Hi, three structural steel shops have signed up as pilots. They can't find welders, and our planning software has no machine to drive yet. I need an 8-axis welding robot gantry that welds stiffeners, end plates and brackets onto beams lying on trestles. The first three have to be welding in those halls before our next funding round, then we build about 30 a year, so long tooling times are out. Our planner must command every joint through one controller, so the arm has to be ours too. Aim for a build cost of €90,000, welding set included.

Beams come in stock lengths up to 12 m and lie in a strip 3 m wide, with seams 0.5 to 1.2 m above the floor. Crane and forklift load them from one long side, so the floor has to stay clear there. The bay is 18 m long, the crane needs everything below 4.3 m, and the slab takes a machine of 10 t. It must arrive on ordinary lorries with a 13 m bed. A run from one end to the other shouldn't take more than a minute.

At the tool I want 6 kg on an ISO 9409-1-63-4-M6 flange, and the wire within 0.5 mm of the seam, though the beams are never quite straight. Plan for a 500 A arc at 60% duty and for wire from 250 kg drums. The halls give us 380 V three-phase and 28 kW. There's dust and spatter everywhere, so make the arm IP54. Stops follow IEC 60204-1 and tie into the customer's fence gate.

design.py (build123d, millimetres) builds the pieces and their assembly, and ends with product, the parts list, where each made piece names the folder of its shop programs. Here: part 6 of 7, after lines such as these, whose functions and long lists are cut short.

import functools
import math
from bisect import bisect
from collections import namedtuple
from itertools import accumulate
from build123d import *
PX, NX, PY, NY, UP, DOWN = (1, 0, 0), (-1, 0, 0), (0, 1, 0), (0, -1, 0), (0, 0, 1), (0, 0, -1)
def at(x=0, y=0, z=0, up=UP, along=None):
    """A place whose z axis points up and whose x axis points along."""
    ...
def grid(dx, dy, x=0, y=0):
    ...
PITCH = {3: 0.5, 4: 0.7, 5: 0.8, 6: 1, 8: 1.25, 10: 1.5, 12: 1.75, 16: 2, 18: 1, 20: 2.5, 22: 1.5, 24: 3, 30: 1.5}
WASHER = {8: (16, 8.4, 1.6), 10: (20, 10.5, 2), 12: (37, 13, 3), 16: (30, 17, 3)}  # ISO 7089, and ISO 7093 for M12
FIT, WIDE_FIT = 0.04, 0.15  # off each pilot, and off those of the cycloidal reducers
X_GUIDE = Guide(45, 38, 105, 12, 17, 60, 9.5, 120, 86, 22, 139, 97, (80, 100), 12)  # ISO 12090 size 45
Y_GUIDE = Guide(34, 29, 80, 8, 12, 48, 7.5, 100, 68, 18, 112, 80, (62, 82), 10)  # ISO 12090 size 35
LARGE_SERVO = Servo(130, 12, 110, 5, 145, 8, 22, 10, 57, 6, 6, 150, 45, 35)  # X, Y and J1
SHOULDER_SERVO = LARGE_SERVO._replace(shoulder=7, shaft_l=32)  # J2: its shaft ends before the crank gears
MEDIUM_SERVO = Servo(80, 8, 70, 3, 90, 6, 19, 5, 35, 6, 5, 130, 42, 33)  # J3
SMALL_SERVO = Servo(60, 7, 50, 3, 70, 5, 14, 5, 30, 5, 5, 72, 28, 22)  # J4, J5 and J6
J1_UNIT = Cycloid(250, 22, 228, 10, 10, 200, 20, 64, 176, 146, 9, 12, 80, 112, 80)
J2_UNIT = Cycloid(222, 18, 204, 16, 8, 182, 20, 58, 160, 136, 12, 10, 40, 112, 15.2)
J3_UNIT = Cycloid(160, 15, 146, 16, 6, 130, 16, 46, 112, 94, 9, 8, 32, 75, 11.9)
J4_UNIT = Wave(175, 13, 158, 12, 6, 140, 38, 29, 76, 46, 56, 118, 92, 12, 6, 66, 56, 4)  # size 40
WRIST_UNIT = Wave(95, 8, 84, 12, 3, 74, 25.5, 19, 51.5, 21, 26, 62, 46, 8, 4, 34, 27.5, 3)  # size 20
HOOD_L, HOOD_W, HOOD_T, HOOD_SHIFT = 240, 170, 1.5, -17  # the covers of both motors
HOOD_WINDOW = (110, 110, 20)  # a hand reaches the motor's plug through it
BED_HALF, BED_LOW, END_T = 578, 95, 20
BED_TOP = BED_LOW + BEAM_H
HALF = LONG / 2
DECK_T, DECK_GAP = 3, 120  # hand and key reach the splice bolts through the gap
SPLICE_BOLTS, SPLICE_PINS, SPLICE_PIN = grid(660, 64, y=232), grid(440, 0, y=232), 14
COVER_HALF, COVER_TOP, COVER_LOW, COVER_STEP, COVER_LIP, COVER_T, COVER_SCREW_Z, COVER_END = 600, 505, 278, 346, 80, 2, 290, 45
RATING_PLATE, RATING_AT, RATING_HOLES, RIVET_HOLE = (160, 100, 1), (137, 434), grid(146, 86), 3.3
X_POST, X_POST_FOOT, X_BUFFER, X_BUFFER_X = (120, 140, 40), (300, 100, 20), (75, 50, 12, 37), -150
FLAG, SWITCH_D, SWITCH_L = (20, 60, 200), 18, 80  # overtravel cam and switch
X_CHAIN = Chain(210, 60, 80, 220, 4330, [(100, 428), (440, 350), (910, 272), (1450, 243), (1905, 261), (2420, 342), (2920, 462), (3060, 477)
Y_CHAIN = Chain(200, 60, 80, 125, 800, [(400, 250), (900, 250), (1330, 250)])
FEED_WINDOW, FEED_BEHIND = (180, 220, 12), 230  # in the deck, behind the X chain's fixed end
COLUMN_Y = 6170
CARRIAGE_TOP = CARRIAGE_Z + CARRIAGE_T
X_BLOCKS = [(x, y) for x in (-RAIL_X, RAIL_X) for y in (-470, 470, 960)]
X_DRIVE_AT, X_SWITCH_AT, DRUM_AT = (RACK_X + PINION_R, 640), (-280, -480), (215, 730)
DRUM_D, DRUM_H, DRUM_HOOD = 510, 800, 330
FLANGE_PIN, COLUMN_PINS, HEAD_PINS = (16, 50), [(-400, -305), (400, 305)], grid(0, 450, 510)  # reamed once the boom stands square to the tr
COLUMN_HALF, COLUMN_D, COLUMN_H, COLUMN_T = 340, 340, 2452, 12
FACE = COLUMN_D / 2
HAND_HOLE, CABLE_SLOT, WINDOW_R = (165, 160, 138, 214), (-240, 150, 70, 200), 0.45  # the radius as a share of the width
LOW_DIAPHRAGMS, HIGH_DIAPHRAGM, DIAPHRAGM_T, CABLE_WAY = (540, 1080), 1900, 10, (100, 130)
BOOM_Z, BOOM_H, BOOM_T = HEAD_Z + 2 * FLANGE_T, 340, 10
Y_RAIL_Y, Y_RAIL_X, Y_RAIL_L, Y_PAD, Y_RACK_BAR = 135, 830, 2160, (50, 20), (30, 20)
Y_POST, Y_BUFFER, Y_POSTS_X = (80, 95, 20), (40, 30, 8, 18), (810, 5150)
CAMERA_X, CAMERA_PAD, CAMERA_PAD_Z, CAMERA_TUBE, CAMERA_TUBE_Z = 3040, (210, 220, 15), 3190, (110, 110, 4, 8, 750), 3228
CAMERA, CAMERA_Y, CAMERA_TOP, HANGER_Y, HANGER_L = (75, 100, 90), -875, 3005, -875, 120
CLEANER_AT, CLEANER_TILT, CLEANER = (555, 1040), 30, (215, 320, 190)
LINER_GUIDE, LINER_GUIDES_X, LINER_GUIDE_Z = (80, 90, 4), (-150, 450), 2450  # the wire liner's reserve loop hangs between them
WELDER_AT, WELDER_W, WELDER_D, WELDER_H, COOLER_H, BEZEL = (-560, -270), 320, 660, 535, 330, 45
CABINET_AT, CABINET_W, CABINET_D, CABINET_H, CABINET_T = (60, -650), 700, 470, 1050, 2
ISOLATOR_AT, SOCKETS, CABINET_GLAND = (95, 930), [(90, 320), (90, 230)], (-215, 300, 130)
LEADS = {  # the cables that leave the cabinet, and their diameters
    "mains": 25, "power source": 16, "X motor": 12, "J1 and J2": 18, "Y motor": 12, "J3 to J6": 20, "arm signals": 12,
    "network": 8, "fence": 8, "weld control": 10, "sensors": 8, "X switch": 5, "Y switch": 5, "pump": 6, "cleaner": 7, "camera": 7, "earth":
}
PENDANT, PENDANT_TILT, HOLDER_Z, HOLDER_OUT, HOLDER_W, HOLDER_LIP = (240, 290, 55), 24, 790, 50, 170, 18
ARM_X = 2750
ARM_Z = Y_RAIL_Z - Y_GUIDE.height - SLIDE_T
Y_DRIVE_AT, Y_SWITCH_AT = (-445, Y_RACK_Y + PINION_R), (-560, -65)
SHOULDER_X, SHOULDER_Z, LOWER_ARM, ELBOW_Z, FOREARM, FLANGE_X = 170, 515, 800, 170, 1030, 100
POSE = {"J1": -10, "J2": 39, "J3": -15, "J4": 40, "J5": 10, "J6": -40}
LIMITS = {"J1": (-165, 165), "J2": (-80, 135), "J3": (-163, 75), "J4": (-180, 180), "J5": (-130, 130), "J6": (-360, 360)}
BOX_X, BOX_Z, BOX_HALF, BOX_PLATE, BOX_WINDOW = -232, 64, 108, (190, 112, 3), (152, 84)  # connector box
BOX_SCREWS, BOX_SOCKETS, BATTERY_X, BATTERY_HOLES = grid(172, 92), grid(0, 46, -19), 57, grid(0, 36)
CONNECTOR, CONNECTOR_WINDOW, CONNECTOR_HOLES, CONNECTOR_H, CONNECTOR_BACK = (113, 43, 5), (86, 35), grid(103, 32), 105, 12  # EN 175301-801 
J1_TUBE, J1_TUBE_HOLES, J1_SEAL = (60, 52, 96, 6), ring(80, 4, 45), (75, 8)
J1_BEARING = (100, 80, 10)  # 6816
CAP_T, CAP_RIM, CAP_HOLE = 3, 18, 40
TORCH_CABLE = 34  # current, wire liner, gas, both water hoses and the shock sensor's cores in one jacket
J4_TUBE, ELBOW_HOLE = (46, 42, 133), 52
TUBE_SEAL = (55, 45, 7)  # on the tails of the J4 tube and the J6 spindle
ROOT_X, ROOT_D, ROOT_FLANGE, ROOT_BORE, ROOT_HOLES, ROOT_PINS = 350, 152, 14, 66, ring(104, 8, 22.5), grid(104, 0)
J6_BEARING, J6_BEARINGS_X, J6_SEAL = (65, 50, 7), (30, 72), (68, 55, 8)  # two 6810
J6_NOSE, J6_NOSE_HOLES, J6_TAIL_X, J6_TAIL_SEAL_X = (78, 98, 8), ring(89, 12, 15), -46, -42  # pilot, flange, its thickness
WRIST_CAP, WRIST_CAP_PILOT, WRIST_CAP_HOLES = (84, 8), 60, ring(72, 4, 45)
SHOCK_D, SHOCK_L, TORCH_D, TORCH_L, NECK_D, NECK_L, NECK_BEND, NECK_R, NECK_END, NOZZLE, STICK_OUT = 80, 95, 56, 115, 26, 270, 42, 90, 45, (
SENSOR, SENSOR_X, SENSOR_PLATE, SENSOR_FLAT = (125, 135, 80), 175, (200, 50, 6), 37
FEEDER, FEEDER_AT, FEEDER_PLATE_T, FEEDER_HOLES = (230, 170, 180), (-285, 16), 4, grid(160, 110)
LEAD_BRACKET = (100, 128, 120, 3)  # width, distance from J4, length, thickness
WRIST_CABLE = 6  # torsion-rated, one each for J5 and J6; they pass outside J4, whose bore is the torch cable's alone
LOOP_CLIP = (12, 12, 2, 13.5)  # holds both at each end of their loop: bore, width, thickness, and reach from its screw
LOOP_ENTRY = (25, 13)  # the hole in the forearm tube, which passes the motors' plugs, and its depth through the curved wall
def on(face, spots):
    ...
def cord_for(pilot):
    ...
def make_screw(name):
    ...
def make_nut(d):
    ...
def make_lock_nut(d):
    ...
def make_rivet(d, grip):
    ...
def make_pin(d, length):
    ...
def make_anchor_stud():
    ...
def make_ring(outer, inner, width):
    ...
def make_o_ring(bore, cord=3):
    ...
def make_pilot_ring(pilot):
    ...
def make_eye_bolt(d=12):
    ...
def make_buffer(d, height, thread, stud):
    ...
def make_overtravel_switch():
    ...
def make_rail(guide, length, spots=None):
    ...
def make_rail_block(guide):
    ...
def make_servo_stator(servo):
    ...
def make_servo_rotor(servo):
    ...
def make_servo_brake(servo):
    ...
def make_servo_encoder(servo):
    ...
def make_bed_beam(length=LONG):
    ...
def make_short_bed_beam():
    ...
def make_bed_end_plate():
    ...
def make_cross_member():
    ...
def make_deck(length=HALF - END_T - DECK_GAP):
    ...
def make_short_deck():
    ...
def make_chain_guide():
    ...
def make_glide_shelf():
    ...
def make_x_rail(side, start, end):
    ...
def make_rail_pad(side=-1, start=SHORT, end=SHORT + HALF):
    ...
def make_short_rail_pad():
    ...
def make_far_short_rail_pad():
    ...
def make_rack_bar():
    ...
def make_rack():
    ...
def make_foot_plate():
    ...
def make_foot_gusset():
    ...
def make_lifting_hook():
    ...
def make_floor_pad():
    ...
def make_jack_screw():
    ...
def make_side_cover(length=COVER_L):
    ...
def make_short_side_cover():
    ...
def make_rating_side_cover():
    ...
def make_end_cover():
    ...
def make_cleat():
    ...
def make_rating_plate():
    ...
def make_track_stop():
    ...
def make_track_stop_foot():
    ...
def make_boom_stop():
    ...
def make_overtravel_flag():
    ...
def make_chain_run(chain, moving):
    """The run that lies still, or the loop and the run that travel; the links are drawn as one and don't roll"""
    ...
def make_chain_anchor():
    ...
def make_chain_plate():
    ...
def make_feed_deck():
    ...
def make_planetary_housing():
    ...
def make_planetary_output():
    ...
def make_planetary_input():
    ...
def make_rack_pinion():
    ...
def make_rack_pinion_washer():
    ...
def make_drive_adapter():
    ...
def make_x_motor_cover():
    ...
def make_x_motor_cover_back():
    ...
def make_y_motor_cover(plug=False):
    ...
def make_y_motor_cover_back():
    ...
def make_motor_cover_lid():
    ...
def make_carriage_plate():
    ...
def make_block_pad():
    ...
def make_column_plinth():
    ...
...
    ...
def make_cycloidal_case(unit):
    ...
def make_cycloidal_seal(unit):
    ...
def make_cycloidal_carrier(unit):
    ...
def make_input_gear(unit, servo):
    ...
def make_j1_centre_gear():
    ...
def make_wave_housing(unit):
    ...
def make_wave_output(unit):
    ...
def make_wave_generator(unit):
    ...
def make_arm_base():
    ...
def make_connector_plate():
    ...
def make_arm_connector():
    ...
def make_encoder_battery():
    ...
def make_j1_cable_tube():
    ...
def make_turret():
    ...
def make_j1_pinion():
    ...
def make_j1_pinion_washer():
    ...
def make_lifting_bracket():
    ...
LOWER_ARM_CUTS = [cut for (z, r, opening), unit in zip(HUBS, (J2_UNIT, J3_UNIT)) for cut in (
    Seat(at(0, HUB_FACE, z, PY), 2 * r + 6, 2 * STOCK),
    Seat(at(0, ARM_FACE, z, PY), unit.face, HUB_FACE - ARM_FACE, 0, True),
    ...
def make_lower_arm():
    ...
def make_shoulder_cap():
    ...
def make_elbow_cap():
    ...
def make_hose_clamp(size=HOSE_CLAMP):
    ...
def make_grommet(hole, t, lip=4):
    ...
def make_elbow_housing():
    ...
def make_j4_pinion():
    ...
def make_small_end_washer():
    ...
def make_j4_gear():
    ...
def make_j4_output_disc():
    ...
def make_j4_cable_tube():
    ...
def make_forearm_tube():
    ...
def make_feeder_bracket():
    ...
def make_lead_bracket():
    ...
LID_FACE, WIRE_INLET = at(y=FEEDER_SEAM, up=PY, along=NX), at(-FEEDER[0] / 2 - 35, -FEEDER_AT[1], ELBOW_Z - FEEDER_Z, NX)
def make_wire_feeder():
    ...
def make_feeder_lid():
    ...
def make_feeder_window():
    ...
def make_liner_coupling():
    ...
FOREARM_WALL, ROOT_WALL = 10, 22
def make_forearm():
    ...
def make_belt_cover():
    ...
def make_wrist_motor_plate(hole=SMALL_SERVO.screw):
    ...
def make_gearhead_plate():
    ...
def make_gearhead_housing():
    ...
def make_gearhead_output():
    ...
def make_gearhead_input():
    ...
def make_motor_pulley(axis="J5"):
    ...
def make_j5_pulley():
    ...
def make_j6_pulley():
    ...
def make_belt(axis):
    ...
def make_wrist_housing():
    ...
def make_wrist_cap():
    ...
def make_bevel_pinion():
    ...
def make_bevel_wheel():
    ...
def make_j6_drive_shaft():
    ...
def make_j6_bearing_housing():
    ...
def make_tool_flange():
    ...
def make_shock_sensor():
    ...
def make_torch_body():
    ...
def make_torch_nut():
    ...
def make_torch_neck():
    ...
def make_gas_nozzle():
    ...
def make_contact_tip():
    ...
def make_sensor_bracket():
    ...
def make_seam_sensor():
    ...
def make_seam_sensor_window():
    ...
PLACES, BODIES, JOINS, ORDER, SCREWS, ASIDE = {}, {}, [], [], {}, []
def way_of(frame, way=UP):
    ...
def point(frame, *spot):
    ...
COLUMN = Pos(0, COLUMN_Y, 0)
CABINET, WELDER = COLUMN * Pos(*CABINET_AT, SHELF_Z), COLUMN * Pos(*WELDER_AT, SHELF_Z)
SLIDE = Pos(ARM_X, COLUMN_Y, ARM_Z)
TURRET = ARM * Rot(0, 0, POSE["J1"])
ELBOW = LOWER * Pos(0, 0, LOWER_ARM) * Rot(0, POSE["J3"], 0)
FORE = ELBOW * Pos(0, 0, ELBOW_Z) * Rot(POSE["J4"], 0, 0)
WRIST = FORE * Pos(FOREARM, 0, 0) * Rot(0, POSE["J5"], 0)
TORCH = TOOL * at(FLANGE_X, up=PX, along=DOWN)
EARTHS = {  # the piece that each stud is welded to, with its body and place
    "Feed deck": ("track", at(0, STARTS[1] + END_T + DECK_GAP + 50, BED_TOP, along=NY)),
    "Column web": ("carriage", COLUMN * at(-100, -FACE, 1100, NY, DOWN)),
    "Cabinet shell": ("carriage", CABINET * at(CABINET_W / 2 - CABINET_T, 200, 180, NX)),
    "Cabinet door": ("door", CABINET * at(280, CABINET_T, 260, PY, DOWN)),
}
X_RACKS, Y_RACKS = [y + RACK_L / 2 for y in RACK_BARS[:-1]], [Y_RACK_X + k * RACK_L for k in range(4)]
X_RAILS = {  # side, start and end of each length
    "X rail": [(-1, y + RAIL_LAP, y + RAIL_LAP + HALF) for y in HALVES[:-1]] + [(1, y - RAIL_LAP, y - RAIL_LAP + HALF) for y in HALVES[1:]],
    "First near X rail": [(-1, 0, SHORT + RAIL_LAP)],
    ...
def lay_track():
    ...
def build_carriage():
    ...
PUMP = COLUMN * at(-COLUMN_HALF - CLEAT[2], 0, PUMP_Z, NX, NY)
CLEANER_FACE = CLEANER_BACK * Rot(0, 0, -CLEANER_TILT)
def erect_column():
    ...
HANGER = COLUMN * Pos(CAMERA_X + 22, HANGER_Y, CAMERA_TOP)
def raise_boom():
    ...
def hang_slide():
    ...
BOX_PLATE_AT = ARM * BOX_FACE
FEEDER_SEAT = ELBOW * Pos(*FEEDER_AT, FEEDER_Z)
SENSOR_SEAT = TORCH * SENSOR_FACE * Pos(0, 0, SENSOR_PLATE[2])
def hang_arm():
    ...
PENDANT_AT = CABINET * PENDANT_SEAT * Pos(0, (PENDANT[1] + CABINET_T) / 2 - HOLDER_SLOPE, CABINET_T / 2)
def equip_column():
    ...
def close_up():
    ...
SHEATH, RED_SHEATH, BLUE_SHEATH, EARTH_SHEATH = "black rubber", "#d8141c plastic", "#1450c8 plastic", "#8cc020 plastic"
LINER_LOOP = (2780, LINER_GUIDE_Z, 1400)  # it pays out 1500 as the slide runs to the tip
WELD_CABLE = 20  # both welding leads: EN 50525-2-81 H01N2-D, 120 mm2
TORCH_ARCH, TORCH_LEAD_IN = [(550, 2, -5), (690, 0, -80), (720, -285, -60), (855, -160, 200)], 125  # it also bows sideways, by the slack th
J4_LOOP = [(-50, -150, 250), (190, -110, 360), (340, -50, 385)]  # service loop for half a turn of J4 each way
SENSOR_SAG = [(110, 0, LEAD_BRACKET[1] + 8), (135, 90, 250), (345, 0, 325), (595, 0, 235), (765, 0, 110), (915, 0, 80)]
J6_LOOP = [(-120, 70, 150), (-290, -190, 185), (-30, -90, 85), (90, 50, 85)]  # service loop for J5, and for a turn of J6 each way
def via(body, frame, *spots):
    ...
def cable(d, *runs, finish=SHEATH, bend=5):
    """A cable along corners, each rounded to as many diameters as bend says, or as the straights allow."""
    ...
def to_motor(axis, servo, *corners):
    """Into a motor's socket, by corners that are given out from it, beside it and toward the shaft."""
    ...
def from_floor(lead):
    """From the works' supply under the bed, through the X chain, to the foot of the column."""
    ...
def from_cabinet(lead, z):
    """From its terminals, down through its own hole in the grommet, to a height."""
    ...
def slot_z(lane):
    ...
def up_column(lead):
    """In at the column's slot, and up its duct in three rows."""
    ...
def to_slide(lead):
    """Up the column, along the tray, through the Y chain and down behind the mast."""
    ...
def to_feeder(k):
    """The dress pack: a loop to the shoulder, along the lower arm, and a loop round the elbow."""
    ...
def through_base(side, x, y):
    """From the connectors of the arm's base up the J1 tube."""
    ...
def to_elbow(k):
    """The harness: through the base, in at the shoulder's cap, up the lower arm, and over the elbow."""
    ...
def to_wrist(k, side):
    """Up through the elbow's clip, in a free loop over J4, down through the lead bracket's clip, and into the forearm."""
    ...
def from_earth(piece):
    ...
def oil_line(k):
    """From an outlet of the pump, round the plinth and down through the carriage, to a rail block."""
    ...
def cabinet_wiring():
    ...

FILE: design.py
def cables():
    column = functools.partial(via, "carriage", COLUMN)
    lead = lambda name, z, *runs, **more: cable(LEADS[name], from_cabinet(name, z), *runs, **more)
    welder_socket = lambda side, z: via("carriage", WELDER, (110 * side, -10, z), (110 * side, -110, z))
    stud_z, hose_z, (drum_x, drum_y) = COOLER_H + 95, 100, DRUM_AT
    arm_plug = lambda k, u: via("slide", BOX_PLATE_AT * Pos(*BOX_SOCKETS[k]), (u, 0, 240), (u, 0, BOX_PLATE[2] + CONNECTOR_H))
    behind_plug = lambda k: via("slide", BOX_PLATE_AT * Pos(*BOX_SOCKETS[k]), (4, 0, BOX_PLATE[2] - CONNECTOR_BACK), (4, 0, -40))
    feeder_lead = via("elbow", ELBOW, (FEEDER_AT[0] + FEEDER[0] / 2, -52, 275), (-120, -52, 275))
    tied = via("forearm", FORE, (320, 0, LEAD_BRACKET[1] + 8), (200, 0, LEAD_BRACKET[1] + 8))
    coil = lambda y, low: via("door", CABINET, (-150, y, low + 60), (30, y, low - 50), (230, y, low + 90), (125, y, 560), (125, y, HOLDER_Z + 60), (-150, y, HOLDER_Z + 60))
    joint = via("door", CABINET, (-36, -70, 500))
    reserve = [(LINER_GUIDES_X[k], FACE + LINER_GUIDE[1], z) for k, heights in enumerate((LINER_LOOP, LINER_LOOP[::-1])) for z in heights]
    under_shelf = lambda k: column((-420, -400 - 14 * k, 1050), (-300, -390 - 14 * k, 800))
    return cabinet_wiring() + [oil_line(k) for k in range(len(X_BLOCKS))] + [
        cable(6, from_earth("Feed deck"), via(*EARTHS["Feed deck"], (80, 0, -BED_TOP)), finish=EARTH_SHEATH),  # to the works' earth
        lead("earth", 1020, from_earth("Column web")[::-1], finish=EARTH_SHEATH),
        lead("fence", 895, column((-10, -435, 845)), from_floor("fence")[::-1], bend=20),  # gate switch and reset button of the works' fence
        lead("mains", 870, column((-10, -480, 830)), from_floor("mains")[::-1], bend=7),  # with earth
        lead("network", 880, column((-10, -455, 835)), from_floor("network")[::-1], bend=20),
        cable(WELD_CABLE, from_floor("return"), column((-130, -520, 850), (-380, -480, 1090), (-700, -400, 1220)), welder_socket(-1, stud_z)[::-1], bend=7),  # welding return
        cable(10, from_floor("air"), column((215, -400, 905), (420, -350, 880)), via("carriage", CLEANER_FACE, (-40, -240, 90), (-40, -CLEANER[1] / 2, 90)), finish=BLUE_SHEATH),
        cable(10, from_floor("gas"), column((-150, -480, 800)), to_slide("gas"), to_feeder(0), finish=RED_SHEATH, bend=18),
        lead("power source", 1065, column((-318, -320, 1065), (-325, -215, 1900), (WELDER_AT[0] + WELDER_W / 2, -200, 1950))),
        lead("weld control", 1085, column((-302, -290, 1085), (-305, -200, 1840), (WELDER_AT[0] + WELDER_W / 2, -190, 1880))),  # with the weld enable
        cable(10, via("carriage", WELDER, (0, WELDER_D, 480), (0, WELDER_D + 60, 480), (0, WELDER_D + 60, 250), (0, WELDER_D, 250))),  # the cooler's mains
        cable(WELD_CABLE, welder_socket(1, stud_z), under_shelf(0), to_slide("current"), to_feeder(1), bend=9),
        cable(8, welder_socket(1, stud_z + 70), under_shelf(-1), to_slide("feeder"), to_feeder(5), bend=22),  # the feeder's motor, its encoder and the gas valve
        cable(10, welder_socket(1, hose_z), under_shelf(2), to_slide("water"), to_feeder(2), finish=BLUE_SHEATH, bend=18),
        cable(10, welder_socket(-1, hose_z), under_shelf(3), to_slide("water back"), to_feeder(3), finish=RED_SHEATH, bend=18),
        lead("sensors", 860, to_slide("sensors"), to_feeder(4), bend=22),  # shock sensor and seam sensor
        lead("X motor", 860, column((CABLE_SLOT[0] - 20, -390, slot_z(0)), (CABLE_SLOT[0] - 20, 390, slot_z(0))), to_motor("X", LARGE_SERVO, (150, -200, 0), (150, 0, 0))),
        lead("X switch", 860, column((*X_SWITCH_AT, 640), (*X_SWITCH_AT, BED_TOP + FLAG[1] + SWITCH_L + 16))),
        lead("pump", 860, column((-420, -300, 830)), via("carriage", PUMP, (130, 40, 60), (75, 40, 60))),
        lead("cleaner", 930, column((330, -440, 900)), via("carriage", CLEANER_FACE, (-80, -220, 130), (-80, -CLEANER[1] / 2, 130))),
        lead("Y motor", 860, to_slide("Y motor"), via("slide", SLIDE, (-480, 330, -400)), to_motor("Y", LARGE_SERVO, (130, 0, 0))),
        lead("J1 and J2", 860, to_slide("J1 and J2"), arm_plug(0, -20)),
        lead("J3 to J6", 840, to_slide("J3 to J6"), arm_plug(0, 20)),
        lead("arm signals", 850, to_slide("arm signals"), arm_plug(1, 20)),  # six brakes and encoders
        lead("Y switch", 840, to_slide("Y switch"), via("slide", SLIDE, (Y_SWITCH_AT[0], 260, -BOX_Z), (*Y_SWITCH_AT, -BOX_Z - 30), (*Y_SWITCH_AT, BOOM_Z - FLAG[1] - SWITCH_L - 16 - ARM_Z))),
        lead("camera", 840, up_column("camera"), column((700, -135, TRAY_Z + 12), (CAMERA_X - 200, -135, TRAY_Z + 12), (CAMERA_X + 70, -135, TRAY_Z + 110), (CAMERA_X + 70, -240, TRAY_Z + 110),
             (CAMERA_X + 70, -300, CAMERA_TUBE_Z)), via("carriage", HANGER, (48, -130, 200), (0, -130, -CAMERA[2] / 2), (0, -CAMERA[1] / 2, -CAMERA[2] / 2))),
        cable(3, via("slide", BOX_PLATE_AT, (BATTERY_X - 17, 15, -40), (5, 15, -40), (5, 15, BOX_PLATE[2] - CONNECTOR_BACK))),  # encoder battery
        cable(7, behind_plug(1), behind_plug(0)[::-1], bend=3),  # the harness's jackets end at the arm connector, where its brake and encoder cores branch off to their own
        cable(11, through_base(14, -14, 0), via("turret", TURRET, (-14, -110, 350)), to_motor("J1", LARGE_SERVO, (-40, -110, 0), (55, -110, 0), (55, 0, 0))),
        cable(11, through_base(30, 0, 16), via("turret", TURRET, (0, 110, 360)), to_motor("J2", LARGE_SERVO, (100, 0, 60), (100, 0, 0))),
        cable(8, to_elbow(0), via("elbow", ELBOW, (-10, 205, 285), (-100, 218, 120)), to_motor("J3", MEDIUM_SERVO, (60, 0, 0))),
        cable(6, to_elbow(1), via("elbow", ELBOW, (-76, 135, 290)), to_motor("J4", SMALL_SERVO, (40, 0, 0))),
        cable(WRIST_CABLE, to_wrist(3, 1), via("forearm", FORE, (490, -11, 88), (592, -11, 82)), to_motor("J5", SMALL_SERVO, (24, 0, 0))),
        cable(WRIST_CABLE, to_wrist(2, -1), to_motor("J6", SMALL_SERVO, (40, 0, 0))),
        cable(TORCH_CABLE, via("elbow", ELBOW, (FEEDER_AT[0] + FEEDER[0] / 2 + 30, 0, ELBOW_Z)), via("forearm", FORE, (ROOT_X + ROOT_WALL, 0, 0), *TORCH_ARCH),
              via("wrist", WRIST, (-TORCH_LEAD_IN, 0, 0)), via("tool", TORCH, (0, 0, SHOCK_L - 20)), bend=3.5),  # fed in from the elbow, its M30 end first
        cable(8, feeder_lead, via("elbow", ELBOW, *J4_LOOP), tied, finish=BLUE_SHEATH, bend=8),  # seam sensor, as far as the plug on the lead bracket
        cable(12, tied[-1:], via("forearm", FORE, *SENSOR_SAG), via("wrist", WRIST, *J6_LOOP),
              via("tool", SENSOR_SEAT, (40, 40, 40), (SENSOR_X - SENSOR[0] / 2, 40, 40)), bend=25),  # and on to the sensor
        cable(9, column((drum_x, drum_y, CARRIAGE_TOP + DRUM_H + DRUM_HOOD), (drum_x, drum_y, 2780), *reserve, (835, 215, 2780), (835, 120, 1780), (1130, -70, 1000), (1620, -250, 720), (2270, -400, 1010)),
              via("elbow", FEEDER_SEAT * WIRE_INLET, (0, 0, 160), (0, 0, 55)), bend=90),  # wire liner
        cable(11, via("door", PENDANT_AT, (0, -PENDANT[1] / 2, 50), (0, -200, 50)), coil(-16, 150), coil(-30, 430), via("door", CABINET, (-150, -44, 600), (-20, -64, 540)), joint, bend=12),  # pendant
        cable(9, joint, via("door", CABINET, (-110, -90, 320)),
              via("carriage", CABINET, (-480, -60, 300), (-480, *SOCKETS[0]), (-CABINET_W / 2 - 55, *SOCKETS[0])), finish=RED_SHEATH, bend=20),  # and its tail to the socket
    ]

# ---------------------------------------------------------------- the product

S355, S235, DC01, C45, IRON = "structural steel S355", "mild steel S235", "steel DC01", "steel C45", "ductile iron"
GEAR_STEEL, A356, AL6061, AL5052 = "alloy steel 42CrMo4", "aluminium A356", "aluminium 6061-T6", "aluminium 5052-H32"
SHAFT_STEEL = "hardened shaft steel"
CREAM, ORANGE, YELLOW, BLACK, RED = "#e4e9b6 paint", "#f8500e paint", "#f7a800 paint", "#1c1c1e paint", "#d8141c plastic"


def made(folder, material, finish):
    return {"folder": folder, "material": material, "finish": finish}


def bought(name, material, finish, grams, threads=(), **more):
    return {"bought": name, "material": material, "finish": finish, "grams": grams, **({"threads": list(threads)} if threads else {}), **more}


def o_ring(pilot):
    return {"bought": f"ORING {pilot}x{cord_for(pilot)}"}


def thread(face, spots, d, depth, male=False):
    return [{"male": male, "d": d, "pitch": PITCH[d], "from": point(place), "to": point(place, 0, 0, -depth)} for place in on(face, spots)]


def stud(d, depth, z=0):
    return thread(at(z=z), [(0, 0)], d, depth, True)


def shaft_end(servo):
    return thread(at(z=servo.shaft_l), [(0, 0)], servo.end_screw, 3 * servo.end_screw)


def output_threads(spec):
    return thread(at(z=spec.out), output_holes(spec), spec.out_screw, 2 * spec.out_screw)


def input_threads(spec):
    return thread(at(z=input_end(spec), up=DOWN), input_holes(spec), spec.in_screw, 1.5 * spec.in_screw + 0.5)


def block_threads(guide):
    return thread(at(z=guide.height), grid(*guide.holes), guide.thread, guide.flange)


def hinge(name, fixed, moving, frame, axis=UP, **more):
    limits = {"range": [end - POSE[name] for end in LIMITS[name]]} if name in LIMITS else {}
    return {"name": name, "type": "hinge", "on": fixed, "moves": moving, "at": point(frame), "axis": way_of(frame, axis), **limits, **more}


def couple(follows, drive, ratio, follower, driver, **more):
    return {"follows": follows, "drive": drive, "ratio": ratio, "between": [follower, driver], **more}


def drive(joint, size, number, rated, peak, speed):
    return {"joint": joint, "by": [f"{size} servo stator-{number}", f"{size} servo rotor-{number}"], "rated": rated, "peak": peak, "speed": speed, "brake": True}


def move(seconds, x, y, *angles, **more):
    """A move to the arm's own joint angles, and to X and Y from the place as drawn."""
    return {"move": {"X": x, "Y": y, **{joint: angle - POSE[joint] for joint, angle in zip(POSE, angles)}}, "seconds": seconds, **more}


X_GUIDE_SET = "profile rail and carriage 45, flanged, 77.6 kN, butt-jointed"
Y_GUIDE_SET = "profile rail and carriage 35, flanged, 49.5 kN, butt-jointed"
LARGE_MOTOR = "AC servo motor 130 frame, 400 V 3 kW, 9.5 N m, 3000 to 5000 rpm, with 24 V 16 N m brake and absolute encoder"
SHOULDER_MOTOR = f"{LARGE_MOTOR}, short shaft"
MEDIUM_MOTOR = "AC servo motor 80 frame, 400 V 1 kW, 3.2 N m, 3000 to 5000 rpm, with 24 V 4 N m brake and absolute encoder"
SMALL_MOTOR = "AC servo motor 60 frame, 400 V 400 W, 1.27 N m, 3000 to 6000 rpm, with 24 V 1.5 N m brake and absolute encoder"
PLANETARY = "planetary reducer 115, two stages, 50 to 1, 320 N m"
J1_REDUCER = "cycloidal reducer, hollow, size 100C, 36.75 to 1, 980 N m, with centre gear and angular-contact main bearings"
J2_REDUCER = "cycloidal reducer, size 125N, 161 to 1, 1225 N m, with input gear and angular-contact main bearings"
J3_REDUCER = "cycloidal reducer, size 42N, 141 to 1, 412 N m, with input gear and angular-contact main bearings"
J4_REDUCER = "hollow strain wave gear unit, size 40, ratio 50, 137 N m, with crossed roller bearing"
J5_REDUCER = "hollow strain wave gear unit, size 20, ratio 80, 34 N m, with crossed roller bearing"
J6_REDUCER = "planetary gearbox 60, one stage, 10 to 1, 15 N m, backlash 5 arc minutes"
J6_BALL_BEARING = "deep groove ball bearing 6810, 50 x 65 x 7"
POWER_SOURCE, COOLER = "MIG/MAG welding power source 380 V 500 A", "torch water cooler 380 V 370 W"
WELDING_TORCH, FEED_UNIT, LASER_SENSOR = "robot welding torch 500 A, swan neck", "four-roll wire feeder 24 V 100 W", "laser seam sensor 24 V 12 W"
CLEANING_STATION, LUBRICATOR = "torch cleaning station 24 V, 6 bar, with reamer, spray and wire cutter", "oil lubrication pump 24 V 20 W, 3 litres"
TOWER_LIGHT, TEACH_PENDANT = "LED tower light 24 V 3 W, three tiers", "teach pendant 24 V 10 W with stop button, three-position enabling switch and teach/auto key switch"
STOP_BUTTON, ISOLATOR = "emergency stop button with yellow collar, M22, 24 V, two normally closed contacts", "isolator switch 400 V 63 A, three poles, shrouded terminals"

if __name__ == "__main__":
    for stage in (lay_track, build_carriage, erect_column, raise_boom, hang_slide, hang_arm, equip_column, close_up):
        stage()
    placed = {}

    def copies(name, piece):
        placed.update({f"{name}-{k}": place * piece for k, place in enumerate(PLACES[name], 1)})
        return [placed[f"{name}-{k + 1}"] for k in range(len(PLACES[name]))]

    assembly = Compound(children=[
        *copies("Floor pad", make_floor_pad()),  # Floor pad
        *copies("Bed beam", make_bed_beam()),  # Bed beam
        *copies("Short bed beam", make_short_bed_beam()),  # Short bed beam
        *copies("Bed end plate", make_bed_end_plate()),  # Bed end plate
        *copies("Cross member", make_cross_member()),  # Cross member
        *copies("Deck", make_deck()),  # Deck
        *copies("Short deck", make_short_deck()),  # Short deck
        *copies("Feed deck", make_feed_deck()),  # Feed deck
        *copies("Foot plate", make_foot_plate()),  # Foot plate
        *copies("Foot gusset", make_foot_gusset()),  # Foot gusset
        *copies("Lifting hook", make_lifting_hook()),  # Lifting hook
        *copies("Rail pad", make_rail_pad()),  # Rail pad
        *copies("Short rail pad", make_short_rail_pad()),  # Short rail pad
        *copies("Far short rail pad", make_far_short_rail_pad()),  # Far short rail pad
        *copies("Rack bar", make_rack_bar()),  # Rack bar
        *copies("Chain guide", make_chain_guide()),  # Chain guide
        *copies("Glide shelf", make_glide_shelf()),  # Glide shelf
        *copies("Chain plate", make_chain_plate()),  # Chain plate
        *copies("Track stop", make_track_stop()),  # Track stop
        *copies("Track stop foot", make_track_stop_foot()),  # Track stop foot
        *copies("Overtravel flag", make_overtravel_flag()),  # Overtravel flag
        *copies("Rack", make_rack()),  # Rack
        *copies("Side cover", make_side_cover()),  # Side cover
        *copies("Short side cover", make_short_side_cover()),  # Short side cover
        *copies("Rating side cover", make_rating_side_cover()),  # Rating side cover
        *copies("End cover", make_end_cover()),  # End cover
        *copies("Cleat", make_cleat()),  # Cleat
        *copies("Rating plate", make_rating_plate()),  # Rating plate
        *copies("Carriage plate", make_carriage_plate()),  # Carriage plate
        *copies("Block pad", make_block_pad()),  # Block pad
        *copies("Column plinth", make_column_plinth()),  # Column plinth
        *copies("Drive adapter", make_drive_adapter()),  # Drive adapter
        *copies("Rack pinion", make_rack_pinion()),  # Rack pinion
        *copies("Rack pinion washer", make_rack_pinion_washer()),  # Rack pinion washer
        *copies("X motor cover", make_x_motor_cover()),  # X motor cover
        *copies("Y motor cover", make_y_motor_cover()),  # Y motor cover
        *copies("X motor cover back", make_x_motor_cover_back()),  # X motor cover back
        *copies("Y motor cover back", make_y_motor_cover_back()),  # Y motor cover back
        *copies("Motor cover lid", make_motor_cover_lid()),  # Motor cover lid
        *copies("Column foot", make_column_foot()),  # Column foot
        *copies("Column web", make_column_web()),  # Column web
        *copies("Column back", make_column_back()),  # Column back
        *copies("Column knee", make_column_knee()),  # Column knee
        *copies("Column diaphragm", make_column_diaphragm()),  # Column diaphragm
        *copies("Head diaphragm", make_head_diaphragm()),  # Head diaphragm
        *copies("Cable duct", make_cable_duct()),  # Cable duct
        *copies("Head flange", make_head_flange()),  # Head flange
        *copies("Column gusset", make_column_gusset()),  # Column gusset
        *copies("Flange rib", make_flange_rib()),  # Flange rib
        *copies("Shelf bracket", make_shelf_bracket()),  # Shelf bracket
        *copies("Liner guide", make_liner_guide()),  # Liner guide
        *copies("Cabinet shelf", make_cabinet_shelf()),  # Cabinet shelf
        *copies("Welder shelf", make_welder_shelf()),  # Welder shelf
        *copies("Chain arm", make_chain_arm()),  # Chain arm
        *copies("Chain anchor", make_chain_anchor()),  # Chain anchor
        *copies("Cleaner bracket", make_cleaner_bracket()),  # Cleaner bracket
        *copies("Root chord", make_root_chord()),  # Root chord
        *copies("Boom chord", make_boom_chord()),  # Boom chord
        *copies("Tail chord", make_tail_chord()),  # Tail chord
        *copies("Boom web", make_boom_web()),  # Boom web
        *copies("Tail web", make_tail_web()),  # Tail web
        *copies("Boom diaphragm", make_boom_diaphragm()),  # Boom diaphragm
        *copies("Boom cap", make_boom_cap()),  # Boom cap
        *copies("Boom rib", make_boom_rib()),  # Boom rib

        *copies("Counterweight wall", make_counterweight_wall()),  # Counterweight wall
        *copies("Counterweight end", make_counterweight_end()),  # Counterweight end
        *copies("Counterweight floor", make_counterweight_floor()),  # Counterweight floor
        *copies("Counterweight slab", make_counterweight_slab()),  # Counterweight slab
        *copies("Counterweight wing", make_counterweight_wing()),  # Counterweight wing
        *copies("Counterweight stay", make_counterweight_stay()),  # Counterweight stay
        *copies("Boom rail pad", make_boom_rail_pad()),  # Boom rail pad
        *copies("Boom rack bar", make_boom_rack_bar()),  # Boom rack bar
        *copies("Boom stop", make_boom_stop()),  # Boom stop
        *copies("Rail guard", make_rail_guard()),  # Rail guard
        *copies("Chain tray", make_chain_tray()),  # Chain tray
        *copies("Sign board", make_sign_board()),  # Sign board
        *copies("Camera pad", make_camera_pad()),  # Camera pad
        *copies("Camera arm flange", make_camera_arm_flange()),  # Camera arm flange
        *copies("Camera arm", make_camera_arm()),  # Camera arm
        *copies("Camera arm cap", make_camera_arm_cap()),  # Camera arm cap
        *copies("Camera arm gusset", make_foot_gusset()),  # Camera arm gusset
        *copies("Camera hanger", make_camera_hanger()),  # Camera hanger
        *copies("Slide plate", make_slide_plate()),  # Slide plate
        *copies("Slide lug", make_slide_lug()),  # Slide lug
        *copies("Chain outrigger", make_chain_outrigger()),  # Chain outrigger
        *copies("Chain mast", make_chain_mast()),  # Chain mast
        *copies("Chain jib", make_chain_jib()),  # Chain jib
        *copies("Cabinet shell", make_cabinet_shell()),  # Cabinet shell
        *copies("Cabinet roof", make_cabinet_roof()),  # Cabinet roof
        *copies("Cabinet lip", make_cabinet_lip()),  # Cabinet lip
        *copies("Cabinet floor", make_cabinet_floor()),  # Cabinet floor
        *copies("Cabinet foot", make_cabinet_foot()),  # Cabinet foot
        *copies("Cabinet door", make_cabinet_door()),  # Cabinet door
        *copies("Mounting panel", make_mounting_panel()),  # Mounting panel
        *copies("Pendant holder", make_pendant_holder()),  # Pendant holder
        *copies("Brake board", make_brake_board()),  # Brake board
        *copies("Arm base", make_arm_base()),  # Arm base
        *copies("Connector plate", make_connector_plate()),  # Connector plate
        *copies("J1 cable tube", make_j1_cable_tube()),  # J1 cable tube
        *copies("Turret", make_turret()),  # Turret
        *copies("J1 pinion", make_j1_pinion()),  # J1 pinion
        *copies("J1 pinion washer", make_j1_pinion_washer()),  # J1 pinion washer
        *copies("Lifting bracket", make_lifting_bracket()),  # Lifting bracket
        *copies("Lower arm", make_lower_arm()),  # Lower arm
        *copies("Shoulder cap", make_shoulder_cap()),  # Shoulder cap
        *copies("Elbow cap", make_elbow_cap()),  # Elbow cap
        *copies("Elbow housing", make_elbow_housing()),  # Elbow housing
        *copies("J4 pinion", make_j4_pinion()),  # J4 pinion
        *copies("J4 gear", make_j4_gear()),  # J4 gear
        *copies("Small end washer", make_small_end_washer()),  # Small end washer
        *copies("J4 output disc", make_j4_output_disc()),  # J4 output disc
        *copies("J4 cable tube", make_j4_cable_tube()),  # J4 cable tube
        *copies("Feeder bracket", make_feeder_bracket()),  # Feeder bracket
        *copies("Lead bracket", make_lead_bracket()),  # Lead bracket
        *copies("Forearm tube", make_forearm_tube()),  # Forearm tube
        *copies("Forearm", make_forearm()),  # Forearm
        *copies("Wrist motor plate", make_wrist_motor_plate()),  # Wrist motor plate
        *copies("Gearhead plate", make_gearhead_plate()),  # Gearhead plate
        *copies("Belt cover", make_belt_cover()),  # Belt cover
        *copies("Wrist housing", make_wrist_housing()),  # Wrist housing
        *copies("Wrist cap", make_wrist_cap()),  # Wrist cap
        *copies("J6 drive shaft", make_j6_drive_shaft()),  # J6 drive shaft
        *copies("Tool flange", make_tool_flange()),  # Tool flange
        *copies("J6 bearing housing", make_j6_bearing_housing()),  # J6 bearing housing
        *copies("Sensor bracket", make_sensor_bracket()),  # Sensor bracket
        *copies("Anchor stud", make_anchor_stud()),  # Anchor stud
        *copies("Anchor nut", make_nut(16)),  # Anchor nut
        *copies("Jack screw", make_jack_screw()),  # Jack screw
        *copies("Jack lock nut", make_nut(24)),  # Jack lock nut
        *copies("Flange nut", make_nut(20)),  # Flange nut
        *copies("Eye bolt nut", make_nut(12)),  # Eye bolt nut
        *copies("Arm eye bolt nut", make_nut(16)),  # Arm eye bolt nut
        *copies("Chain nut", make_lock_nut(8)),  # Chain nut
        *copies("Earth nut", make_nut(6)),  # Earth nut
        *copies("Switch lock nut", make_nut(SWITCH_D)),  # Switch lock nut
        *copies("Adapter washer", make_ring(*WASHER[10])),  # Adapter washer
        *copies("Anchor washer", make_ring(*WASHER[16])),  # Anchor washer
        *copies("Cabinet washer", make_ring(*WASHER[8])),  # Cabinet washer
        *copies("Eye bolt washer", make_ring(*WASHER[12])),  # Eye bolt washer
        *copies("Rating plate rivet", make_rivet(3, RATING_PLATE[2] + COVER_T)),  # Rating plate rivet
        *copies("Earth stud", make_earth_stud()),  # Earth stud
        *copies("Earth lug", make_earth_lug()),  # Earth lug
        *copies("Hose clamp", make_hose_clamp()),  # Hose clamp
        *copies("Loop clip", make_hose_clamp(LOOP_CLIP)),  # Loop clip
        *copies("Loop clip nut", make_lock_nut(5)),  # Loop clip nut
        *copies("Inlet filter", make_inlet_filter()),  # Inlet filter
        *copies("Door gasket", make_door_gasket()),  # Door gasket
        *copies("Deck edging", make_edging(*FEED_WINDOW, DECK_T)),  # Deck edging
        *copies("Slot edging", make_edging(*CABLE_SLOT[2:], WINDOW_R * CABLE_SLOT[2], COLUMN_T)),  # Slot edging
        *copies("Hood edging", make_edging(*HOOD_WINDOW, HOOD_T)),  # Hood edging
        *copies("Boom grommet", make_grommet(CABLE_WAY[1], BOOM_T)),  # Boom grommet
        *copies("Liner grommet", make_grommet(CAP_HOLE, LINER_GUIDE[2])),  # Liner grommet
        *copies("J1 case O-ring", make_pilot_ring(J1_UNIT.pilot)),  # J1 case O-ring
        *copies("J2 case O-ring", make_pilot_ring(J2_UNIT.pilot)),  # J2 case O-ring
        *copies("J3 case O-ring", make_pilot_ring(J3_UNIT.pilot)),  # J3 case O-ring
        *copies("Large motor O-ring", make_pilot_ring(LARGE_SERVO.pilot)),  # Large motor O-ring
        *copies("Medium motor O-ring", make_pilot_ring(MEDIUM_SERVO.pilot)),  # Medium motor O-ring
        *copies("J1 tube O-ring", make_pilot_ring(J1_TUBE[0])),  # J1 tube O-ring
        *copies("J4 housing O-ring", make_pilot_ring(J4_UNIT.pilot)),  # J4 housing O-ring
        *copies("Small motor O-ring", make_pilot_ring(SMALL_SERVO.pilot)),  # Small motor O-ring
        *copies("Wrist cap O-ring", make_pilot_ring(WRIST_CAP_PILOT)),  # Wrist cap O-ring
        *copies("J6 housing O-ring", make_pilot_ring(J6_NOSE[0])),  # J6 housing O-ring
        *copies("Holder nut", make_nut(6)),  # Holder nut
        *copies("Panel nut", make_nut(22)),  # Panel nut
        *copies("Splice dowel", make_pin(SPLICE_PIN, 2 * END_T)),  # Splice dowel
        *copies("Flange dowel", make_pin(*FLANGE_PIN)),  # Flange dowel
        *copies("Arm dowel", make_pin(8, 24)),  # Arm dowel
        *copies("Tool dowel", make_pin(6, 14)),  # Tool dowel
        *copies("Bevel wheel pin", make_pin(4, 10)),  # Bevel wheel pin
        *copies("Eye bolt", make_eye_bolt()),  # Eye bolt
        *copies("Arm eye bolt", make_eye_bolt(16)),  # Arm eye bolt
        *copies("X rail", make_rail(X_GUIDE, HALF)),  # X rail
        *copies("First near X rail", make_x_rail(*X_RAILS["First near X rail"][0])),  # First near X rail
        *copies("Last near X rail", make_x_rail(*X_RAILS["Last near X rail"][0])),  # Last near X rail
        *copies("First far X rail", make_x_rail(*X_RAILS["First far X rail"][0])),  # First far X rail
        *copies("Short X rail", make_x_rail(*X_RAILS["Short X rail"][0])),  # Short X rail
        *copies("X rail block", make_rail_block(X_GUIDE)),  # X rail block
        *copies("Y rail", make_rail(Y_GUIDE, Y_RAIL_L)),  # Y rail
        *copies("Y rail block", make_rail_block(Y_GUIDE)),  # Y rail block
        *copies("X buffer", make_buffer(*X_BUFFER)),  # X buffer
        *copies("Y buffer", make_buffer(*Y_BUFFER)),  # Y buffer
        *copies("Overtravel switch", make_overtravel_switch()),  # Overtravel switch
        *copies("X chain fixed run", make_chain_run(X_CHAIN, False)),  # X chain fixed run
        *copies("X chain moving run", make_chain_run(X_CHAIN, True)),  # X chain moving run
        *copies("Y chain fixed run", make_chain_run(Y_CHAIN, False)),  # Y chain fixed run
        *copies("Y chain moving run", make_chain_run(Y_CHAIN, True)),  # Y chain moving run
        *copies("Planetary reducer housing", make_planetary_housing()),  # Planetary reducer housing
        *copies("Planetary reducer output", make_planetary_output()),  # Planetary reducer output
        *copies("Planetary reducer input", make_planetary_input()),  # Planetary reducer input
        *copies("Large servo stator", make_servo_stator(LARGE_SERVO)),  # Large servo stator
        *copies("Large servo rotor", make_servo_rotor(LARGE_SERVO)),  # Large servo rotor
        *copies("Large servo brake", make_servo_brake(LARGE_SERVO)),  # Large servo brake
        *copies("Large servo encoder", make_servo_encoder(LARGE_SERVO)),  # Large servo encoder
        *copies("Shoulder servo stator", make_servo_stator(SHOULDER_SERVO)),  # Shoulder servo stator
        *copies("Shoulder servo rotor", make_servo_rotor(SHOULDER_SERVO)),  # Shoulder servo rotor
        *copies("Shoulder servo brake", make_servo_brake(SHOULDER_SERVO)),  # Shoulder servo brake
        *copies("Shoulder servo encoder", make_servo_encoder(SHOULDER_SERVO)),  # Shoulder servo encoder
        *copies("Medium servo stator", make_servo_stator(MEDIUM_SERVO)),  # Medium servo stator
        *copies("Medium servo rotor", make_servo_rotor(MEDIUM_SERVO)),  # Medium servo rotor
        *copies("Medium servo brake", make_servo_brake(MEDIUM_SERVO)),  # Medium servo brake
        *copies("Medium servo encoder", make_servo_encoder(MEDIUM_SERVO)),  # Medium servo encoder
        *copies("Small servo stator", make_servo_stator(SMALL_SERVO)),  # Small servo stator
        *copies("Small servo rotor", make_servo_rotor(SMALL_SERVO)),  # Small servo rotor
        *copies("Small servo brake", make_servo_brake(SMALL_SERVO)),  # Small servo brake
        *copies("Small servo encoder", make_servo_encoder(SMALL_SERVO)),  # Small servo encoder
        *copies("J1 reducer case", make_cycloidal_case(J1_UNIT)),  # J1 reducer case
        *copies("J1 reducer lip seal", make_cycloidal_seal(J1_UNIT)),  # J1 reducer lip seal
        *copies("J1 reducer carrier", make_cycloidal_carrier(J1_UNIT)),  # J1 reducer carrier
        *copies("J1 centre gear", make_j1_centre_gear()),  # J1 centre gear
        *copies("J2 reducer case", make_cycloidal_case(J2_UNIT)),  # J2 reducer case
        *copies("J2 reducer lip seal", make_cycloidal_seal(J2_UNIT)),  # J2 reducer lip seal
        *copies("J2 reducer carrier", make_cycloidal_carrier(J2_UNIT)),  # J2 reducer carrier
        *copies("J2 input gear", make_input_gear(J2_UNIT, SHOULDER_SERVO)),  # J2 input gear
        *copies("J3 reducer case", make_cycloidal_case(J3_UNIT)),  # J3 reducer case
        *copies("J3 reducer lip seal", make_cycloidal_seal(J3_UNIT)),  # J3 reducer lip seal
        *copies("J3 reducer carrier", make_cycloidal_carrier(J3_UNIT)),  # J3 reducer carrier
        *copies("J3 input gear", make_input_gear(J3_UNIT, MEDIUM_SERVO)),  # J3 input gear
        *copies("Large O-ring", make_o_ring(J2_UNIT.seal_ring)),  # Large O-ring
        *copies("Small O-ring", make_o_ring(J3_UNIT.seal_ring)),  # Small O-ring
        *copies("J1 tube seal", make_ring(J1_SEAL[0], J1_TUBE[0] - FIT, J1_SEAL[1])),  # J1 tube seal
        *copies("J4 reducer housing", make_wave_housing(J4_UNIT)),  # J4 reducer housing
        *copies("J4 reducer output", make_wave_output(J4_UNIT)),  # J4 reducer output
        *copies("J4 wave generator", make_wave_generator(J4_UNIT)),  # J4 wave generator
        *copies("J5 reducer housing", make_wave_housing(WRIST_UNIT)),  # J5 reducer housing
        *copies("J5 reducer output", make_wave_output(WRIST_UNIT)),  # J5 reducer output
        *copies("J5 wave generator", make_wave_generator(WRIST_UNIT)),  # J5 wave generator
        *copies("J6 gearhead housing", make_gearhead_housing()),  # J6 gearhead housing
        *copies("J6 gearhead output", make_gearhead_output()),  # J6 gearhead output
        *copies("J6 gearhead input", make_gearhead_input()),  # J6 gearhead input
        *copies("J6 bearing outer ring", make_ring(J6_BEARING[0], J6_BEARING[1] + 7.5, J6_BEARING[2])),  # J6 bearing outer ring
        *copies("J6 bearing inner ring", make_ring(J6_BEARING[1] + 7.4, *J6_BEARING[1:])),  # J6 bearing inner ring
        *copies("Tube seal", make_ring(*TUBE_SEAL)),  # Tube seal
        *copies("J6 seal", make_ring(*J6_SEAL)),  # J6 seal
        *copies("J1 bearing outer ring", make_ring(J1_BEARING[0], 90.1, J1_BEARING[2])),  # J1 bearing outer ring
        *copies("J1 bearing inner ring", make_ring(89.9, *J1_BEARING[1:])),  # J1 bearing inner ring
        *copies("Wrist bearing outer ring", make_ring(24, 16, 6)),  # Wrist bearing outer ring
        *copies("Wrist bearing inner ring", make_ring(15.8, 12, 6)),  # Wrist bearing inner ring
        *copies("Pulley bearing outer ring", make_ring(21, 15.1, 5)),  # Pulley bearing outer ring
        *copies("Pulley bearing inner ring", make_ring(14.9, 12, 5)),  # Pulley bearing inner ring
        *copies("Bevel pinion", make_bevel_pinion()),  # Bevel pinion
        *copies("Bevel wheel", make_bevel_wheel()),  # Bevel wheel
        *copies("Motor pulley", make_motor_pulley()),  # Motor pulley
        *copies("J5 pulley", make_j5_pulley()),  # J5 pulley
        *copies("J6 pulley", make_j6_pulley()),  # J6 pulley
        *copies("Gearhead pulley", make_motor_pulley("J6")),  # Gearhead pulley
        *copies("J5 belt", make_belt("J5")),  # J5 belt
        *copies("J6 belt", make_belt("J6")),  # J6 belt
        *copies("Grommet", make_grommet(CAP_HOLE, CAP_T)),  # Grommet
        *copies("Elbow grommet", make_grommet(ELBOW_HOLE, FEEDER_PLATE_T)),  # Elbow grommet
        *copies("Forearm grommet", make_grommet(*LOOP_ENTRY, lip=2)),  # Forearm grommet
        *copies("Cabinet grommet", make_cabinet_grommet()),  # Cabinet grommet
        *copies("Encoder battery", make_encoder_battery()),  # Encoder battery
        *copies("Arm connector", make_arm_connector()),  # Arm connector
        *copies("Arm signal connector", make_arm_connector()),  # Arm signal connector
        *copies("Cabinet connector", make_panel_socket()),  # Cabinet connector
        *copies("Wire feeder", make_wire_feeder()),  # Wire feeder
        *copies("Feeder lid", make_feeder_lid()),  # Feeder lid
        *copies("Feeder window", make_feeder_window()),  # Feeder window
        *copies("Liner coupling", make_liner_coupling()),  # Liner coupling
        *copies("Shock sensor", make_shock_sensor()),  # Shock sensor
        *copies("Torch body", make_torch_body()),  # Torch body
        *copies("Torch nut", make_torch_nut()),  # Torch nut
        *copies("Torch neck", make_torch_neck()),  # Torch neck
        *copies("Gas nozzle", make_gas_nozzle()),  # Gas nozzle
        *copies("Contact tip", make_contact_tip()),  # Contact tip
        *copies("Seam sensor", make_seam_sensor()),  # Seam sensor
        *copies("Seam sensor window", make_seam_sensor_window()),  # Seam sensor window
        *copies("Locating camera", make_locating_camera()),  # Locating camera
        *copies("Cooler case", make_cooler_case()),  # Cooler case
        *copies("Cooler front", make_welding_front(COOLER_H, COOLER_INSETS)),  # Cooler front
        *copies("Cooler grille", make_welding_grille(COOLER_INSETS)),  # Cooler grille
        *copies("Power source case", make_power_source_case()),  # Power source case
        *copies("Power source front", make_welding_front(WELDER_H, WELDER_INSETS + [WELDER_PANEL])),  # Power source front
        *copies("Power source grille", make_welding_grille(WELDER_INSETS)),  # Power source grille
        *copies("Power source panel", make_power_source_panel()),  # Power source panel
        *copies("Wire drum", make_wire_drum()),  # Wire drum
        *copies("Drum hood", make_drum_hood()),  # Drum hood
        *copies("Torch cleaner", make_torch_cleaner()),  # Torch cleaner
        *copies("Cleaner door", make_cleaner_door()),  # Cleaner door
        *copies("Cleaner reamer", make_cleaner_reamer()),  # Cleaner reamer
        *copies("Wire cutter", make_wire_cutter()),  # Wire cutter
        *copies("Oil pump", make_oil_pump()),  # Oil pump
        *copies("Oil tank", make_oil_tank()),  # Oil tank
        *copies("Hinge pin", make_hinge_half(False)),  # Hinge pin
        *copies("Hinge barrel", make_hinge_half(True)),  # Hinge barrel
        *copies("Lock barrel", make_lock_barrel()),  # Lock barrel
        *copies("Lock plug", make_lock_plug()),  # Lock plug
        *copies("Lock cam", make_lock_cam()),  # Lock cam
        *copies("Pilot lamp", make_pilot_lamp()),  # Pilot lamp
        *copies("Stop button body", make_stop_button_body()),  # Stop button body
        *copies("Stop button head", make_stop_button_head()),  # Stop button head
        *copies("Isolator body", make_isolator_body()),  # Isolator body
        *copies("Isolator knob", make_isolator_knob()),  # Isolator knob
        *copies("Tower light base", make_tower_light_base()),  # Tower light base
        *copies("Tower light green", make_tower_light_tier()),  # Tower light green
        *copies("Tower light amber", make_tower_light_tier()),  # Tower light amber
        *copies("Tower light red", make_tower_light_tier()),  # Tower light red
        *copies("Tower light cap", make_tower_light_tier(10)),  # Tower light cap
        *copies("Cabinet fan", make_cabinet_fan()),  # Cabinet fan
        *copies("Large servo drive", make_panel_unit("Large servo drive")),  # Large servo drive
        *copies("Small servo drive", make_panel_unit("Small servo drive")),  # Small servo drive
        *copies("Motion controller", make_panel_unit("Motion controller")),  # Motion controller
        *copies("Power supply", make_panel_unit("Power supply")),  # Power supply
        *copies("Braking resistor", make_panel_unit("Braking resistor")),  # Braking resistor
        *copies("Mains filter", make_panel_unit("Mains filter")),  # Mains filter
        *copies("Circuit breaker", make_panel_unit("Circuit breaker")),  # Circuit breaker
        *copies("Control breaker", make_panel_unit("Control breaker")),  # Control breaker
        *copies("Contactor", make_panel_unit("Contactor")),  # Contactor
        *copies("Safety relay", make_panel_unit("Safety relay")),  # Safety relay
        *copies("Terminal strip", make_panel_unit("Terminal strip")),  # Terminal strip
        *copies("Power terminal strip", make_panel_unit("Power terminal strip")),  # Power terminal strip
        *copies("Travel encoder battery", make_panel_unit("Travel encoder battery")),  # Travel encoder battery
        *copies("Board standoff", make_board_standoff()),  # Board standoff
        *copies("Pendant case", make_pendant_case()),  # Pendant case
        *copies("Pendant keypad", make_pendant_keypad()),  # Pendant keypad
        *copies("Pendant screen", make_pendant_screen()),  # Pendant screen
        *copies("Pendant stop", make_pendant_stop()),  # Pendant stop
        *copies("Splice bolt", make_screw("Splice bolt")),  # Splice bolt
        *copies("X rail screw", make_screw("X rail screw")),  # X rail screw
        *copies("Rack screw", make_screw("Rack screw")),  # Rack screw
        *copies("X block screw", make_screw("X block screw")),  # X block screw
        *copies("Planetary reducer screw", make_screw("Planetary reducer screw")),  # Planetary reducer screw
        *copies("Rack pinion screw, thread lock", make_screw("Rack pinion screw, thread lock")),  # Rack pinion screw, thread lock
        *copies("Large motor screw", make_screw("Large motor screw")),  # Large motor screw
        *copies("Coupling screw, thread lock", make_screw("Coupling screw, thread lock")),  # Coupling screw, thread lock
        *copies("Adapter screw", make_screw("Adapter screw")),  # Adapter screw
        *copies("Mesh adjusting screw, thread lock", make_screw("Mesh adjusting screw, thread lock")),  # Mesh adjusting screw, thread lock
        *copies("Column bolt", make_screw("Column bolt")),  # Column bolt
        *copies("Boom bolt", make_screw("Boom bolt")),  # Boom bolt
        *copies("Y rail screw", make_screw("Y rail screw")),  # Y rail screw
        *copies("Tray screw", make_screw("Tray screw")),  # Tray screw
        *copies("Camera arm screw", make_screw("Camera arm screw")),  # Camera arm screw
        *copies("Camera screw, thread lock", make_screw("Camera screw, thread lock")),  # Camera screw, thread lock
        *copies("Y block screw, thread lock", make_screw("Y block screw, thread lock")),  # Y block screw, thread lock
        *copies("J1 case screw", make_screw("J1 case screw")),  # J1 case screw
        *copies("Grease plug, thread sealant", make_screw("Grease plug, thread sealant")),  # Grease plug, thread sealant
        *copies("J1 pinion screw, thread lock", make_screw("J1 pinion screw, thread lock")),  # J1 pinion screw, thread lock
        *copies("J1 carrier screw", make_screw("J1 carrier screw")),  # J1 carrier screw
        *copies("J1 tube screw", make_screw("J1 tube screw")),  # J1 tube screw
        *copies("Cap screw", make_screw("Cap screw")),  # Cap screw
        *copies("Bracket screw", make_screw("Bracket screw")),  # Bracket screw
        *copies("J2 case screw", make_screw("J2 case screw")),  # J2 case screw
        *copies("J2 carrier screw", make_screw("J2 carrier screw")),  # J2 carrier screw
        *copies("Blanking screw", make_screw("Blanking screw")),  # Blanking screw
        *copies("Medium motor screw", make_screw("Medium motor screw")),  # Medium motor screw
        *copies("J3 case screw", make_screw("J3 case screw")),  # J3 case screw
        *copies("Small end screw, thread lock", make_screw("Small end screw, thread lock")),  # Small end screw, thread lock
        *copies("J4 motor screw", make_screw("J4 motor screw")),  # J4 motor screw
        *copies("J4 gear screw, thread lock", make_screw("J4 gear screw, thread lock")),  # J4 gear screw, thread lock
        *copies("J4 housing screw", make_screw("J4 housing screw")),  # J4 housing screw
        *copies("J4 output screw", make_screw("J4 output screw")),  # J4 output screw
        *copies("J3 carrier screw", make_screw("J3 carrier screw")),  # J3 carrier screw
        *copies("Forearm screw", make_screw("Forearm screw")),  # Forearm screw
        *copies("Wrist reducer screw, thread lock", make_screw("Wrist reducer screw, thread lock")),  # Wrist reducer screw, thread lock
        *copies("J5 output screw", make_screw("J5 output screw")),  # J5 output screw
        *copies("Bevel pinion screw, thread lock", make_screw("Bevel pinion screw, thread lock")),  # Bevel pinion screw, thread lock
        *copies("Wrist cap screw", make_screw("Wrist cap screw")),  # Wrist cap screw
        *copies("Wrist motor screw, thread lock", make_screw("Wrist motor screw, thread lock")),  # Wrist motor screw, thread lock
        *copies("Pulley screw, thread lock", make_screw("Pulley screw, thread lock")),  # Pulley screw, thread lock
        *copies("Motor plate screw, thread lock", make_screw("Motor plate screw, thread lock")),  # Motor plate screw, thread lock
        *copies("Belt cover screw", make_screw("Belt cover screw")),  # Belt cover screw
        *copies("Arm bolt, thread lock", make_screw("Arm bolt, thread lock")),  # Arm bolt, thread lock
        *copies("Feeder bracket screw, thread lock", make_screw("Feeder bracket screw, thread lock")),  # Feeder bracket screw, thread lock
        *copies("Lid screw", make_screw("Lid screw")),  # Lid screw
        *copies("Feeder screw, thread lock", make_screw("Feeder screw, thread lock")),  # Feeder screw, thread lock
        *copies("Shock sensor screw", make_screw("Shock sensor screw")),  # Shock sensor screw
        *copies("Sensor screw, thread lock", make_screw("Sensor screw, thread lock")),  # Sensor screw, thread lock
        *copies("Pump screw", make_screw("Pump screw")),  # Pump screw
        *copies("Cutter screw", make_screw("Cutter screw")),  # Cutter screw
        *copies("Unit screw", make_screw("Unit screw")),  # Unit screw
        *copies("Earth screw", make_screw("Earth screw")),  # Earth screw
        *copies("Board screw", make_screw("Board screw")),  # Board screw
        *copies("Cover screw", make_screw("Cover screw")),  # Cover screw
        *copies("Panel screw", make_screw("Panel screw")),  # Panel screw
        *copies("Cabinet screw, thread lock", make_screw("Cabinet screw, thread lock")),  # Cabinet screw, thread lock
        *copies("Chain screw", make_screw("Chain screw")),  # Chain screw
        *copies("Y chain screw", make_screw("Y chain screw")),  # Y chain screw
        *copies("Chain bolt", make_screw("Chain bolt")),  # Chain bolt
        *copies("Hood screw", make_screw("Hood screw")),  # Hood screw
        *copies("J6 motor screw, thread lock", make_screw("J6 motor screw, thread lock")),  # J6 motor screw, thread lock
        *copies("J5 pulley screw, thread lock", make_screw("J5 pulley screw, thread lock")),  # J5 pulley screw, thread lock
        *copies("Lifting bracket screw", make_screw("Lifting bracket screw")),  # Lifting bracket screw
        *copies("Connector screw", make_screw("Connector screw")),  # Connector screw
        *copies("J3 input gear screw, thread lock", make_screw("J3 input gear screw, thread lock")),  # J3 input gear screw, thread lock
        *copies("J2 input gear screw, thread lock", make_screw("J2 input gear screw, thread lock")),  # J2 input gear screw, thread lock
    ])

    x_rack = bisect(X_RACKS, COLUMN_Y + X_DRIVE_AT[1])
    y_rack = len(X_RACKS) + bisect(Y_RACKS, ARM_X + Y_DRIVE_AT[0])
    product = {
        "name": "8-axis welding robot gantry",
        "yearly": 30,
        "pieces": {
            "Floor pad": made("floor_pad", S355, CREAM),
            "Bed beam": made("bed_beam", S355, CREAM),
            "Short bed beam": made("short_bed_beam", S355, CREAM),
            "Bed end plate": made("bed_end_plate", S355, CREAM),
            "Cross member": made("cross_member", S355, CREAM),
            "Deck": made("deck", S235, CREAM),
            "Short deck": made("short_deck", S235, CREAM),
            "Feed deck": made("feed_deck", S235, CREAM),
            "Foot plate": made("foot_plate", S355, CREAM),
            "Foot gusset": made("foot_gusset", S355, CREAM),
            "Lifting hook": made("lifting_hook", S355, CREAM),
            "Rail pad": made("rail_pad", S355, CREAM),
            "Short rail pad": made("short_rail_pad", S355, CREAM),
            "Far short rail pad": made("far_short_rail_pad", S355, CREAM),
            "Rack bar": made("rack_bar", S355, CREAM),
            "Chain guide": made("chain_guide", S235, CREAM),
            "Glide shelf": made("glide_shelf", S235, CREAM),
            "Chain plate": made("chain_plate", S235, CREAM),
            "Track stop": made("track_stop", S355, CREAM),
            "Track stop foot": made("track_stop_foot", S355, CREAM),
            "Overtravel flag": made("overtravel_flag", S235, YELLOW),
            "Rack": made("rack", C45, "blackened steel"),
            "Side cover": made("side_cover", DC01, ORANGE),
            "Short side cover": made("short_side_cover", DC01, ORANGE),
            "Rating side cover": made("rating_side_cover", DC01, ORANGE),
            "End cover": made("end_cover", DC01, ORANGE),
            "Cleat": made("cleat", S235, YELLOW),  # each is painted with what it is welded to, in that colour
            "Rating plate": made("rating_plate", AL5052, BLACK),
            "Carriage plate": made("carriage_plate", S355, YELLOW),
            "Block pad": made("block_pad", S355, YELLOW),
            "Column plinth": made("column_plinth", S355, YELLOW),
            "Drive adapter": made("drive_adapter", S355, "blackened steel"),
            "Rack pinion": made("rack_pinion", GEAR_STEEL, "steel"),
            "Rack pinion washer": made("rack_pinion_washer", S235, "blackened steel"),
            "X motor cover": made("x_motor_cover", DC01, ORANGE),
            "Y motor cover": made("y_motor_cover", DC01, ORANGE),
            "X motor cover back": made("x_motor_cover_back", DC01, ORANGE),
            "Y motor cover back": made("y_motor_cover_back", DC01, ORANGE),
            "Motor cover lid": made("motor_cover_lid", DC01, ORANGE),
            "Column foot": made("column_foot", S355, YELLOW),
            "Column web": made("column_web", S355, YELLOW),
            "Column back": made("column_back", S355, YELLOW),
            "Column knee": made("column_knee", S355, YELLOW),
            "Column diaphragm": made("column_diaphragm", S355, YELLOW),
            "Head diaphragm": made("head_diaphragm", S355, YELLOW),
            "Cable duct": made("cable_duct", S235, YELLOW),
            "Head flange": made("head_flange", S355, YELLOW),
            "Column gusset": made("column_gusset", S355, YELLOW),
            "Flange rib": made("flange_rib", S355, YELLOW),
            "Shelf bracket": made("shelf_bracket", S355, YELLOW),
            "Liner guide": made("liner_guide", S235, YELLOW),
            "Cabinet shelf": made("cabinet_shelf", S355, YELLOW),
            "Welder shelf": made("welder_shelf", S355, YELLOW),
            "Chain arm": made("chain_arm", S235, YELLOW),
            "Chain anchor": made("chain_anchor", S235, YELLOW),
            "Cleaner bracket": made("cleaner_bracket", S355, YELLOW),
            "Root chord": made("root_chord", S355, YELLOW),
            "Boom chord": made("boom_chord", S355, YELLOW),
            "Tail chord": made("tail_chord", S355, YELLOW),
            "Boom web": made("boom_web", S355, YELLOW),
            "Tail web": made("tail_web", S355, YELLOW),
            "Boom diaphragm": made("boom_diaphragm", S355, YELLOW),
            "Boom cap": made("boom_cap", S355, YELLOW),
            "Boom rib": made("boom_rib", S355, YELLOW),
            "Counterweight wall": made("counterweight_wall", S355, YELLOW),
            "Counterweight end": made("counterweight_end", S355, YELLOW),
            "Counterweight floor": made("counterweight_floor", S355, YELLOW),
            "Counterweight slab": made("counterweight_slab", S235, YELLOW),
            "Counterweight wing": made("counterweight_wing", S355, YELLOW),
            "Counterweight stay": made("counterweight_stay", S355, YELLOW),
            "Boom rail pad": made("boom_rail_pad", S355, YELLOW),
            "Boom rack bar": made("boom_rack_bar", S355, YELLOW),
            "Boom stop": made("boom_stop", S355, YELLOW),
            "Rail guard": made("rail_guard", DC01, ORANGE),
            "Chain tray": made("chain_tray", DC01, "#f2e2a0 paint"),
            "Sign board": made("sign_board", AL5052, "white paint"),
